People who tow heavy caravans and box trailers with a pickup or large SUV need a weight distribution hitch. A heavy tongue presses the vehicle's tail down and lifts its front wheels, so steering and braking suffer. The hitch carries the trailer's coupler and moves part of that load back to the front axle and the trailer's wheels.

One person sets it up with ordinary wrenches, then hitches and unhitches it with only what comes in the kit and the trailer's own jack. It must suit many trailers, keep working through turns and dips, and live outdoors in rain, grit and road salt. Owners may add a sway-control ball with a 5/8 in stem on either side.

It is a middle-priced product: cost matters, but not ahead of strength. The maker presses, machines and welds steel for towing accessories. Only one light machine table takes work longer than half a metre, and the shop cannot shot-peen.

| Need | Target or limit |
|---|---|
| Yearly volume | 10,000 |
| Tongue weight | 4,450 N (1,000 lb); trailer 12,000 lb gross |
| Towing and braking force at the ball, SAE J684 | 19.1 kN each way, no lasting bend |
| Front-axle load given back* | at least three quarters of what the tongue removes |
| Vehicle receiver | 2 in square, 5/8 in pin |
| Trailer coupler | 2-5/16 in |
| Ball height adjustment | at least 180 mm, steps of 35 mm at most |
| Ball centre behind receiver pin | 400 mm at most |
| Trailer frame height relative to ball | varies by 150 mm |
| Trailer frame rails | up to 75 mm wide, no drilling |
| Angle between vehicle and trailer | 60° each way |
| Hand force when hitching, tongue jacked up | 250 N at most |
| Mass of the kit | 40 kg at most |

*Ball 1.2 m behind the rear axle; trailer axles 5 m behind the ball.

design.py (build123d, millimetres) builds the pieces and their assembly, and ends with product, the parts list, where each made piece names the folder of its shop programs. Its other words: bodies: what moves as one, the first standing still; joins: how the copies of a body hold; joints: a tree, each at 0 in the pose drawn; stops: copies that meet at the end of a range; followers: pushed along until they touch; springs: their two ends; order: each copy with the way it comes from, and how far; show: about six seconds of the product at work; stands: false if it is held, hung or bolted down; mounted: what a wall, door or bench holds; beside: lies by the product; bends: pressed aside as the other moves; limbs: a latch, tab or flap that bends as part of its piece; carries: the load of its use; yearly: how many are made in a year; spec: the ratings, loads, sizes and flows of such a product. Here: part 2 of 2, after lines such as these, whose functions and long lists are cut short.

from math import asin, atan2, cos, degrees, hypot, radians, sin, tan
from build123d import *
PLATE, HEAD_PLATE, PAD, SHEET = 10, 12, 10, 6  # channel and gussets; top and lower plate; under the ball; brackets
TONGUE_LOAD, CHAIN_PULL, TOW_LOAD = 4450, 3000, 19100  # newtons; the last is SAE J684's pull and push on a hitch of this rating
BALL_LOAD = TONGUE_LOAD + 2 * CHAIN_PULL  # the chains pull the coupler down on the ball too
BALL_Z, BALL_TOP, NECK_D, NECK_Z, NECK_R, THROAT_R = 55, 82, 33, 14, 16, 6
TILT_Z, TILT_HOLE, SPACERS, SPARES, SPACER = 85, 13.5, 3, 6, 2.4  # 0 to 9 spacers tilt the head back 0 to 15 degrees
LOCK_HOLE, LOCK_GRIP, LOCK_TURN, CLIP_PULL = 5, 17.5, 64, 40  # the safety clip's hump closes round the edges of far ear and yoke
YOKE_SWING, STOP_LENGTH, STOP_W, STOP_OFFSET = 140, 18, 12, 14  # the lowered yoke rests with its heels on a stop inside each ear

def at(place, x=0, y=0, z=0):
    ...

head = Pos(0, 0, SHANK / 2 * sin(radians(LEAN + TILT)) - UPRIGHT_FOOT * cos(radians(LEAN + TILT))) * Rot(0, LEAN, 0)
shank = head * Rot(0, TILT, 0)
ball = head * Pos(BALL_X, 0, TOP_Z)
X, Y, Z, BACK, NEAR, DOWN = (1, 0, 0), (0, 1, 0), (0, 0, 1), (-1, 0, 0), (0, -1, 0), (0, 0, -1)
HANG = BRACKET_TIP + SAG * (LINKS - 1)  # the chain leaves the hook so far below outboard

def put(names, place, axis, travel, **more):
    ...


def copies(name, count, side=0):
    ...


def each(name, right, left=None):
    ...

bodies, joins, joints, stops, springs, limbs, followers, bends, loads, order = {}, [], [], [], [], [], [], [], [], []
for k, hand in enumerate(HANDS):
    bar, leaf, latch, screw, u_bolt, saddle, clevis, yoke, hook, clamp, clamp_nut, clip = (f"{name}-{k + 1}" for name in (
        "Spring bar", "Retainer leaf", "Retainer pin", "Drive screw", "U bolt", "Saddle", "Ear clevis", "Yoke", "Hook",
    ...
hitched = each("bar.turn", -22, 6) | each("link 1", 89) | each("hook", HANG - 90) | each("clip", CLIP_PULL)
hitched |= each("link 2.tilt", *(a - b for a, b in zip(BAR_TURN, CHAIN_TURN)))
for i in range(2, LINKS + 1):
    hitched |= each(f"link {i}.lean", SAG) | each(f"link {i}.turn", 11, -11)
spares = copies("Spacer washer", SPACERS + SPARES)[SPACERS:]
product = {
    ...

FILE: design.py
    "order": [
        {"put": ["Upright-1"]}, put(["Post-1"], shank, X, 20), put(["Upper gusset-1"], shank, (1, 0, 1), 20), put(["Lower gusset-1"], shank, (1, 0, -1), 20),
        {"group": "head", "steps": [
            {"put": ["Top plate-1"]}, put(["Ball pad-1"], head, Z, 20), put(["Right socket-1", "Left socket-1"], head, DOWN, 20),
            put(["Lower plate-1"], head, DOWN, 20), put(["Channel-1"], head, X, 50), put(["Web strip-1"], head, X, 100),
            put(["Ball-1"], head, Z, 75), put(["Lock washer-1"], head, DOWN, 110), put(["Ball nut-1"], head, DOWN, 110),
            *(put([washer], head, X, 100) for washer in copies("Spacer washer", SPACERS)), put(["Tilt pin-1"], head, X, 130)]},
        put(["@head"], head, BACK, 90), put(["Toothed washer-2"], head, NEAR, 20), put(copies("Head bolt", 2), head, NEAR, 120),
        put(["Plain washer-1", "Toothed washer-1"], head, Y, 50), put(copies("Head nut", 2), head, Y, 50), put(["Set bolt-1"], head, BACK, 40),
        *order,
        put(["Hitch pin-1"], shank, NEAR, 85), put(["Hitch pin clip-1"], shank, BACK, CLIP_PULL), {"put": ["Lift handle-1"], "from": Y, "travel": 200},
        *({"put": [spare], "from": X, "travel": 100} for spare in spares),
    ],
    "show": [
        {"move": hitched, "seconds": 1.5},
        {"move": each("lift", YOKE_SWING) | each("hook", HANG - 90 + YOKE_SWING), "seconds": 0.8},
        {"move": each("lift", 0) | each("hook", HANG - 90), "seconds": 1.2},
        {"move": each("clip", 0), "seconds": 0.4},
        {"move": each("bar.turn", -52, -24), "seconds": 1},
        {"move": each("bar.turn", 8, 36), "seconds": 1.4},
    ],
    "stands": False,
    "mounted": ["Post-1"],  # in the vehicle's receiver; the trailer holds the saddles
    "beside": ["Lift handle-1", *spares],
    "carries": [{"on": ["Ball-1"], "newtons": BALL_LOAD}],
    "spec": {"grams": 35000, "loads": [
        *({"on": "Ball-1", "newtons": round(hypot(pull, BALL_LOAD)), "way": Vector(pull, 0, -BALL_LOAD).normalized(), "at": at(ball, z=HEAD_PLATE + PAD + BALL_Z)}
          for pull in (-TOW_LOAD, 0, TOW_LOAD)), *loads]},
}
